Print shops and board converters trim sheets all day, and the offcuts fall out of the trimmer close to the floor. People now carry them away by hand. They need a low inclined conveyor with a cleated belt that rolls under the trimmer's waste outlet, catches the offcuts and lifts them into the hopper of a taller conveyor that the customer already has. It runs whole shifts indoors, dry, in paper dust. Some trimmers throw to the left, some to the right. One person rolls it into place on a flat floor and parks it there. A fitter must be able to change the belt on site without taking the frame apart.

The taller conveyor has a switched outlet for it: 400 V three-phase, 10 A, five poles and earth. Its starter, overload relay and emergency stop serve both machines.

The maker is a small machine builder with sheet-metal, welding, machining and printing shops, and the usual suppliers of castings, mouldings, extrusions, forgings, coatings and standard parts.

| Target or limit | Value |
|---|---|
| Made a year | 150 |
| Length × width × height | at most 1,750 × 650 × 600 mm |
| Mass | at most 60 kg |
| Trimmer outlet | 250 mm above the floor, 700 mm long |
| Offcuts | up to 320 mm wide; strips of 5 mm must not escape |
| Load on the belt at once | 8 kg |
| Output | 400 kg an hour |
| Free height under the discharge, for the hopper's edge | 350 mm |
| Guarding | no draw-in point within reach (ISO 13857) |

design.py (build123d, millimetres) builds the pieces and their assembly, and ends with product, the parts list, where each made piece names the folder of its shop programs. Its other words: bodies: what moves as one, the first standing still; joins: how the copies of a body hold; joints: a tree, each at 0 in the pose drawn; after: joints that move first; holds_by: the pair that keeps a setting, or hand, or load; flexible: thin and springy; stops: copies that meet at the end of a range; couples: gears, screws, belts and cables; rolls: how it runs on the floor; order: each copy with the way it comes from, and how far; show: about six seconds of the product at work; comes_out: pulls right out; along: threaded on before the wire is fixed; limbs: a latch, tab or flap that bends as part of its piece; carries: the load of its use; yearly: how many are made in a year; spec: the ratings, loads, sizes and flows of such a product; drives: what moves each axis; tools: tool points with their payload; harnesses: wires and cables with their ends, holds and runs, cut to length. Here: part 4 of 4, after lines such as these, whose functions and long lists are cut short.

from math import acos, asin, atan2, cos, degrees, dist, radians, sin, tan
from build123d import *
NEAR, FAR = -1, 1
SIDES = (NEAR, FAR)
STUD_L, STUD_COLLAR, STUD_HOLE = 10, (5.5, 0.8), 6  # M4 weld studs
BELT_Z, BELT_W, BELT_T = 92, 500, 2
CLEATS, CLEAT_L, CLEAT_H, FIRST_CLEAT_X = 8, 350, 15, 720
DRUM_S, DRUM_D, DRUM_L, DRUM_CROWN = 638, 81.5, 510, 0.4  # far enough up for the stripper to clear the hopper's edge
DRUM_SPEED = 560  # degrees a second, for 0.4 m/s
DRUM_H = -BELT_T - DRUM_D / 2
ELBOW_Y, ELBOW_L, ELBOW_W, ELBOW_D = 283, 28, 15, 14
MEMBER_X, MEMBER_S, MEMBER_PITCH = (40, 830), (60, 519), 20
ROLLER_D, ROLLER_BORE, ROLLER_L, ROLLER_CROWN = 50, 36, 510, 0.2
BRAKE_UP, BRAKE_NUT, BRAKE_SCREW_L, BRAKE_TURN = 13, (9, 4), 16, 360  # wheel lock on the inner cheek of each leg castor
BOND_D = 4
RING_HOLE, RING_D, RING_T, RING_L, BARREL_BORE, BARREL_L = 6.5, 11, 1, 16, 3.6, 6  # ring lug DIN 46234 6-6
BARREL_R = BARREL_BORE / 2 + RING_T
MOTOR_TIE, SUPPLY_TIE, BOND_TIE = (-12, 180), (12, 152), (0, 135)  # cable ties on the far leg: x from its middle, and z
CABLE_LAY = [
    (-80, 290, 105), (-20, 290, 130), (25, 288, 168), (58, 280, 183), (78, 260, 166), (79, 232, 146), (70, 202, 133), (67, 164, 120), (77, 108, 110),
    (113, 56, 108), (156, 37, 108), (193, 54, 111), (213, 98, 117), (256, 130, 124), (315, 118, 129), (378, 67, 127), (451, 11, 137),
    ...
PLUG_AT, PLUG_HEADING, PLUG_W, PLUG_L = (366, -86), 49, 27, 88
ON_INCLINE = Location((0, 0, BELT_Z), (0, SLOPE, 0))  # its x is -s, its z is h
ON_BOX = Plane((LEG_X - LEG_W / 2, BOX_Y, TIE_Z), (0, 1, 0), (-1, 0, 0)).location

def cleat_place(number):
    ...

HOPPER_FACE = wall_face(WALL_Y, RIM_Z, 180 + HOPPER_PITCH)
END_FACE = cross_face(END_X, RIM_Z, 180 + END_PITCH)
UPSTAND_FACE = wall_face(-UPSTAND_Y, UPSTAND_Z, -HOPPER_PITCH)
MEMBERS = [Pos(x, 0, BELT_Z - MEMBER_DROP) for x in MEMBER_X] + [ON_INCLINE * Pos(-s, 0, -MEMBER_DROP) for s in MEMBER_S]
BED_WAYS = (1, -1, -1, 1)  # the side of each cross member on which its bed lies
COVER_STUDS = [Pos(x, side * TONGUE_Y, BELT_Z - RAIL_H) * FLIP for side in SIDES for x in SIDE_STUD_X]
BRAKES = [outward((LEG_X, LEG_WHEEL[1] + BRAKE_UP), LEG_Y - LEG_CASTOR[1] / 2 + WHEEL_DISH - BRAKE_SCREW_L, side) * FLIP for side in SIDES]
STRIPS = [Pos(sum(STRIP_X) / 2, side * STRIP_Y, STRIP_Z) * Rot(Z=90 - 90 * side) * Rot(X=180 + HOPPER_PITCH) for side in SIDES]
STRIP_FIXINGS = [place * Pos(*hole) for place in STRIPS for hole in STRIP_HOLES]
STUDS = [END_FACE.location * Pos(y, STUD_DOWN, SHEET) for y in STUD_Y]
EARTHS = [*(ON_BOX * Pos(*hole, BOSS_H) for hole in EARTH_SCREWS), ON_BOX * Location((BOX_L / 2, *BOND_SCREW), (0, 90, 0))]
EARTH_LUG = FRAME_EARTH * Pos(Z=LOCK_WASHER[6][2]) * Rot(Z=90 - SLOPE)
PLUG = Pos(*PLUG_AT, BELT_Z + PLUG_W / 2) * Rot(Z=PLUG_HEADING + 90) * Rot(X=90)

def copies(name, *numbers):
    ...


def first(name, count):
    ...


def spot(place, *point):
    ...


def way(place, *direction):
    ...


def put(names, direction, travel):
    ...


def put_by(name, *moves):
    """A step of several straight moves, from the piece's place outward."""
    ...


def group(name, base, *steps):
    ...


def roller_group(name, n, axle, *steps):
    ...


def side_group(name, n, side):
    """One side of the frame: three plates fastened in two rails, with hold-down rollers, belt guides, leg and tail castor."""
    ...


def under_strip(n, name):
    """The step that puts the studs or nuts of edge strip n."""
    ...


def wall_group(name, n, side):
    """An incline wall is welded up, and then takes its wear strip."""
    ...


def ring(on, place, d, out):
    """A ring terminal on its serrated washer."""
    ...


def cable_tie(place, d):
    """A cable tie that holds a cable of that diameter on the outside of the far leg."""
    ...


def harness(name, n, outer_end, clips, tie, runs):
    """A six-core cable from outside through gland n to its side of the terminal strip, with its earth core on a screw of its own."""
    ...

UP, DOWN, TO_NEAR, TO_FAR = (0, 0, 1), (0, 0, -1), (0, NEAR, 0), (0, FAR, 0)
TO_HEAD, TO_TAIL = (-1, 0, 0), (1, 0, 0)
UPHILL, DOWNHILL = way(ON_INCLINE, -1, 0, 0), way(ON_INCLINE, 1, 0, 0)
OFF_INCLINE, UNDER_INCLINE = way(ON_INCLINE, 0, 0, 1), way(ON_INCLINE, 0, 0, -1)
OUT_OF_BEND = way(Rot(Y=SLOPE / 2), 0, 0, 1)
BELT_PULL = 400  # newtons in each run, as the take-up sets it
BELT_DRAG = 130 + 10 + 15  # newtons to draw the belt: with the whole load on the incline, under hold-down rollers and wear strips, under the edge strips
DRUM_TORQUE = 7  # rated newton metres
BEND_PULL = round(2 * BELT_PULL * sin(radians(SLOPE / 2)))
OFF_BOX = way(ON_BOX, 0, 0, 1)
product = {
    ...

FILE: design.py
    "drives": [{"joint": "drum", "by": ["Drum motor stator-1", "Drum motor shell-1"], "rated": DRUM_TORQUE, "peak": 12, "speed": DRUM_SPEED, "brake": False}],
    "tools": [{"on": "Belt-1", "at": [sum(MEMBER_X) / 2, 0, BELT_Z], "payload_kg": 10}],
    "carries": [{"on": ["Flat bed-1"], "newtons": 100}],
    # Supply: 400 V three-phase, 0.25 A, from a switched outlet of the partner machine, whose fuses, starter and emergency stop serve both
    # Plug, supply cable, terminal strip (L1, L2, L3), motor lead, drum motor (U, V, W in star).
    # The winding's thermal cut-out switches no motor current: T1 and T2 take it to poles 4 and 5 of the plug, into the holding circuit of the
    # starter's contactor. A trip or a pulled plug drops the contactor, and the belt stands until Start is pressed again.
    # Each earth core ends on its own screw in the metal box, and a bonding lead goes on from the box to a stud on the far incline rail.
    # The rails' tongue studs carry the earth across both knee plates and into the head plates, by serrated washers on masked seats.
    "harnesses": [
        harness("Motor lead", 1,
                {"on": "Drum motor stator-1", "by": "lead", "at": spot(ON_INCLINE, ELBOW_L - DRUM_S, ELBOW_Y, DRUM_H), "out": DOWNHILL}, (1, 2), MOTOR_TIE,
                [["outer", 78, "clip 1", 138, "clip 2", 140, "tie", 132, "gland"]]),
        harness("Supply cable", 2,
                {"on": "Plug-1", "by": "lead", "at": spot(PLUG, 0, 0, PLUG_L), "out": way(PLUG, 0, 0, 1)}, (3,), SUPPLY_TIE,
                [["outer", 5300, *reversed(CABLE_LAY), "clip 3", 145, "tie", 148, "gland"]]),
        {"name": "Bonding lead", "after": "Plug-1",
         "ends": {"box": ring("Earth screw-3", EARTHS[2], 4, UP),
                  "frame": {"on": "Rail stud-7", "drawn": "Earth lug-1", "by": "ring M6", "at": spot(EARTH_LUG, RING_L, 0, BARREL_R), "out": DOWN}},
         "holds": {"tie": cable_tie(BOND_TIE, BOND_D)},
         "runs": [["box", 148, "tie", 106, "frame"]],
         "wires": [["PE", "box.1", "frame.1", "4 mm2 green-yellow"]]},
    ],
    "order": [
        *side_group("Far", 2, FAR),
        *side_group("Near", 1, NEAR),
        *(group(f"guard arm {n}", f"Guard arm-{n}", put(copies("Guard stud", 2 * n - 1, 2 * n), TO_HEAD, 15), put(f"Arm pin-{n}", (0, side, 0), 10))
          for n, side in enumerate(SIDES, 1)),
        roller_group("tail roller", 1, "Tail axle-1", put("@guard arm 1", TO_NEAR, 45), put("@guard arm 2", TO_FAR, 45),
                     put("Tail guard-1", TO_HEAD, 25), put(first("Guard washer", 4), TO_HEAD, 15), put(first("Guard nut", 4), TO_HEAD, 15)),
        roller_group("knee roller", 2, "Knee axle-1", put("Knee shim-1", TO_NEAR, 15), put("Knee shim-2", TO_FAR, 15)),
        group("belt", "Belt-1", *(put(f"Cleat-{n + 1}", way(cleat_place(n), 0, 0, 1), 10) for n in range(CLEATS))),
        group("flat bed", "Flat bed-1", put(first("Bed rib", 3), DOWN, 40)),
        group("incline bed", "Incline bed-1", put("Bed rib-4", UNDER_INCLINE, 40)),
        group("leg tie", "Leg tie-1", put("Slot nut-1", TO_FAR, 170), put("Slot nut-2", TO_FAR, 80),
              *(put(f"Tie {name}-{n}", (0, side, 0), 30) for n, side in enumerate(SIDES, 1) for name in ("plate", "screw"))),
        group("near hopper wall", "Near hopper wall-1", put(first("Hopper gusset", 2), DOWN, 80),
              put(first("Weld nut", 3), -UPSTAND_FACE.z_dir, 5), under_strip(1, "Weld stud")),
        group("far hopper wall", "Far hopper wall-1", put(copies("Hopper gusset", 3, 4), DOWN, 80),
              put(copies("Weld nut", 4, 5, 6), HOPPER_FACE.z_dir, 5), under_strip(2, "Weld stud")),
        group("hopper", "End wall-1",
              put(first("Weld stud", len(STRIP_FIXINGS + STUDS))[-len(STUDS):], END_FACE.z_dir, 15),
              put("@near hopper wall", TO_NEAR, 100), put("@far hopper wall", TO_FAR, 100),
              *(put(f"{name}-{n}", way(place, 0, 0, 1), 15) for n, place in enumerate(STRIPS, 1) for name in ("Edge strip", "Strip clamp")),
              *(under_strip(n, "Strip nut") for n in (1, 2)),
              put("Tail flap-1", END_FACE.z_dir, 15), put("Flap clamp-1", END_FACE.z_dir, 15), put(first("Flap nut", 3), END_FACE.z_dir, 15)),
        wall_group("Near", 1, NEAR), wall_group("Far", 2, FAR),
        group("stripper", "Stripper yoke-1", put("Stripper blade-1", UPHILL, 50), put("Stripper bar-1", UPHILL, 50),
              put(first("Stripper screw", 4), UPHILL, 25), put(first("Stripper nut", 4), DOWNHILL, 15)),
        group("box lid", "Box lid-1", put("Lid seal-1", way(ON_BOX, 0, 0, -1), 5)),

        {"put": ["@far side"]},
        put(first("Cross member", 4), TO_NEAR, 40),
        put(copies("Frame washer", 5, 6, 7, 8), TO_FAR, 10), put(copies("Frame screw", 5, 6, 7, 8), TO_FAR, 35),
        put("@flat bed", DOWN, 60), put("@incline bed", OFF_INCLINE, 50),
        *(put(copies("Bed screw", 3 * k + 1, 3 * k + 2, 3 * k + 3), way(place, bed_way, 0, 0), 15) for k, (place, bed_way) in enumerate(zip(MEMBERS, BED_WAYS))),
        put("Drum guard-1", TO_NEAR, 520), put(copies("Guard screw", 1, 2), UPHILL, 15),
        put("Knee guard-1", UNDER_INCLINE, 50), put(copies("Guard screw", 3, 4), DOWNHILL, 15),
        put("@knee roller", TO_NEAR, 560), put("@tail roller", TO_NEAR, 560),
        put(["Drum motor stator-1", "Drum motor shell-1"], UPHILL, 110), put("Drum set screw-2", OFF_INCLINE, 40),
        put("@belt", TO_NEAR, 560),  # laced, with the take-up slack. In service the frame stays shut: the pin is drawn, and the old belt pulls in the new
        put("@near side", TO_NEAR, 70),
        put(first("Frame washer", 4), TO_NEAR, 10), put(first("Frame screw", 4), TO_NEAR, 35), put("Drum set screw-1", OFF_INCLINE, 40),
        put(first("Take-up washer", 2), TO_TAIL, 10), put(first("Take-up screw", 2), TO_TAIL, 110),
        put(first("Lock screw", 2), DOWN, 20),
        put("@leg tie", DOWN, 80), put("Slot cover-1", TO_NEAR, 10), put("Slot cover-2", TO_FAR, 10),
        *(put([f"Leg castor fork-{n}", f"Leg castor wheel-{n}"], DOWN, 20) for n in (1, 2)),
        *(put(f"Brake screw-{n}", way(place, 0, 0, 1), 20) for n, place in enumerate(BRAKES, 1)),
        *(put_by(f"{hand} side cover-1", (DOWN, STUD_L + 0.5), ((0, -side, 0), 25), (DOWN, 40)) for hand, side in zip(("Near", "Far"), SIDES)),
        *(put(first(f"Cover {name}", len(COVER_STUDS)), DOWN, 15) for name in ("washer", "nut")),
        put("Tail pan-1", DOWN, 40), put(first("Pan screw", 4), DOWN, 15),
        put("@hopper", UP, 110), *(put_by(f"@{hand} wall", (UPHILL, 30), (OFF_INCLINE, 110)) for hand in ("near", "far")),
        put(copies("Frame washer", 9, 10, 11, 12), TO_NEAR, 10), put(copies("Frame screw", 9, 10, 11, 12), TO_NEAR, 35),
        put(copies("Frame washer", 13, 14, 15, 16), TO_FAR, 10), put(copies("Frame screw", 13, 14, 15, 16), TO_FAR, 35),
        put("Upstand-1", UP, 50), put(first("Upstand screw", 3), UPSTAND_FACE.z_dir, 20),
        put("@stripper", UNDER_INCLINE, 70),
        put(copies("Cheek screw", 1, 2), TO_NEAR, 15), put(copies("Cheek screw", 3, 4), TO_FAR, 15),
        put("Terminal box-1", OFF_BOX, 30), put(first("Box washer", 2), OFF_BOX, 50), put(first("Box screw", 2), OFF_BOX, 60),
        put(first("Gland", 2), TO_FAR, 12),
        put("Terminal strip-1", OFF_BOX, 50), put(first("Terminal screw", 2), OFF_BOX, 50),
        put(first("Earth washer", 2), OFF_BOX, 50), put(first("Earth screw", 2), OFF_BOX, 60),
        put(first("Collar washer", 3), TO_FAR, 20),
        put(["Earth washer-3", "Earth stud washer-1"], TO_FAR, 20), put("Earth lug-1", TO_FAR, 20), put("Lug washer-1", TO_FAR, 20),
        put(["Earth screw-3", "Earth nut-1"], TO_FAR, 20),
        put(first("Cable clip", 3), TO_FAR, 20), put(["Clip screw-1", *first("Clip nut", 2)], TO_FAR, 20),
        put("Plug-1", UP, 40),
        put("@box lid", OFF_BOX, 20), put(first("Lid screw", 4), OFF_BOX, 25),
    ],
    "show": [{"move": {"brake 1": BRAKE_TURN, "brake 2": BRAKE_TURN}, "seconds": 0.3}, {"move": {"roll": 300}, "seconds": 1.2},
             {"move": {"brake 1": 0, "brake 2": 0}, "seconds": 0.3},
             {"move": {"take-up": -20}, "seconds": 0.5}, {"move": {"take-up": 0}, "seconds": 0.5},
             {"move": {"drum": 4 * DRUM_SPEED}, "seconds": 4, "steady": True}],
    "spec": {"size": [1592, 576, 557], "grams": 52000, "volts": 400, "watts": 120,
             "mates": [["Leg-1", "slot I8"], ["Slot nut-1", "slot nut I8"]],
             "work": [{"drive": "drum", "by": "motor", "out": "tail roller", "travel": 360, "newtons": BELT_DRAG * ROLLER_D / 2, "rated": 1000 * DRUM_TORQUE}],
             "loads": [{"on": "Roller tube-1", "newtons": 2 * BELT_PULL, "way": [-1, 0, 0]},
                       {"on": "Drum motor shell-1", "newtons": 2 * BELT_PULL, "way": DOWNHILL},
                       {"on": "Roller tube-2", "newtons": BEND_PULL, "way": OUT_OF_BEND},
                       {"on": "Hold-down roller-3", "newtons": BEND_PULL / 2, "way": OUT_OF_BEND},  # its share with the belt twice too tight
                       {"joint": "drum", "newton_metres": DRUM_TORQUE}]},
}
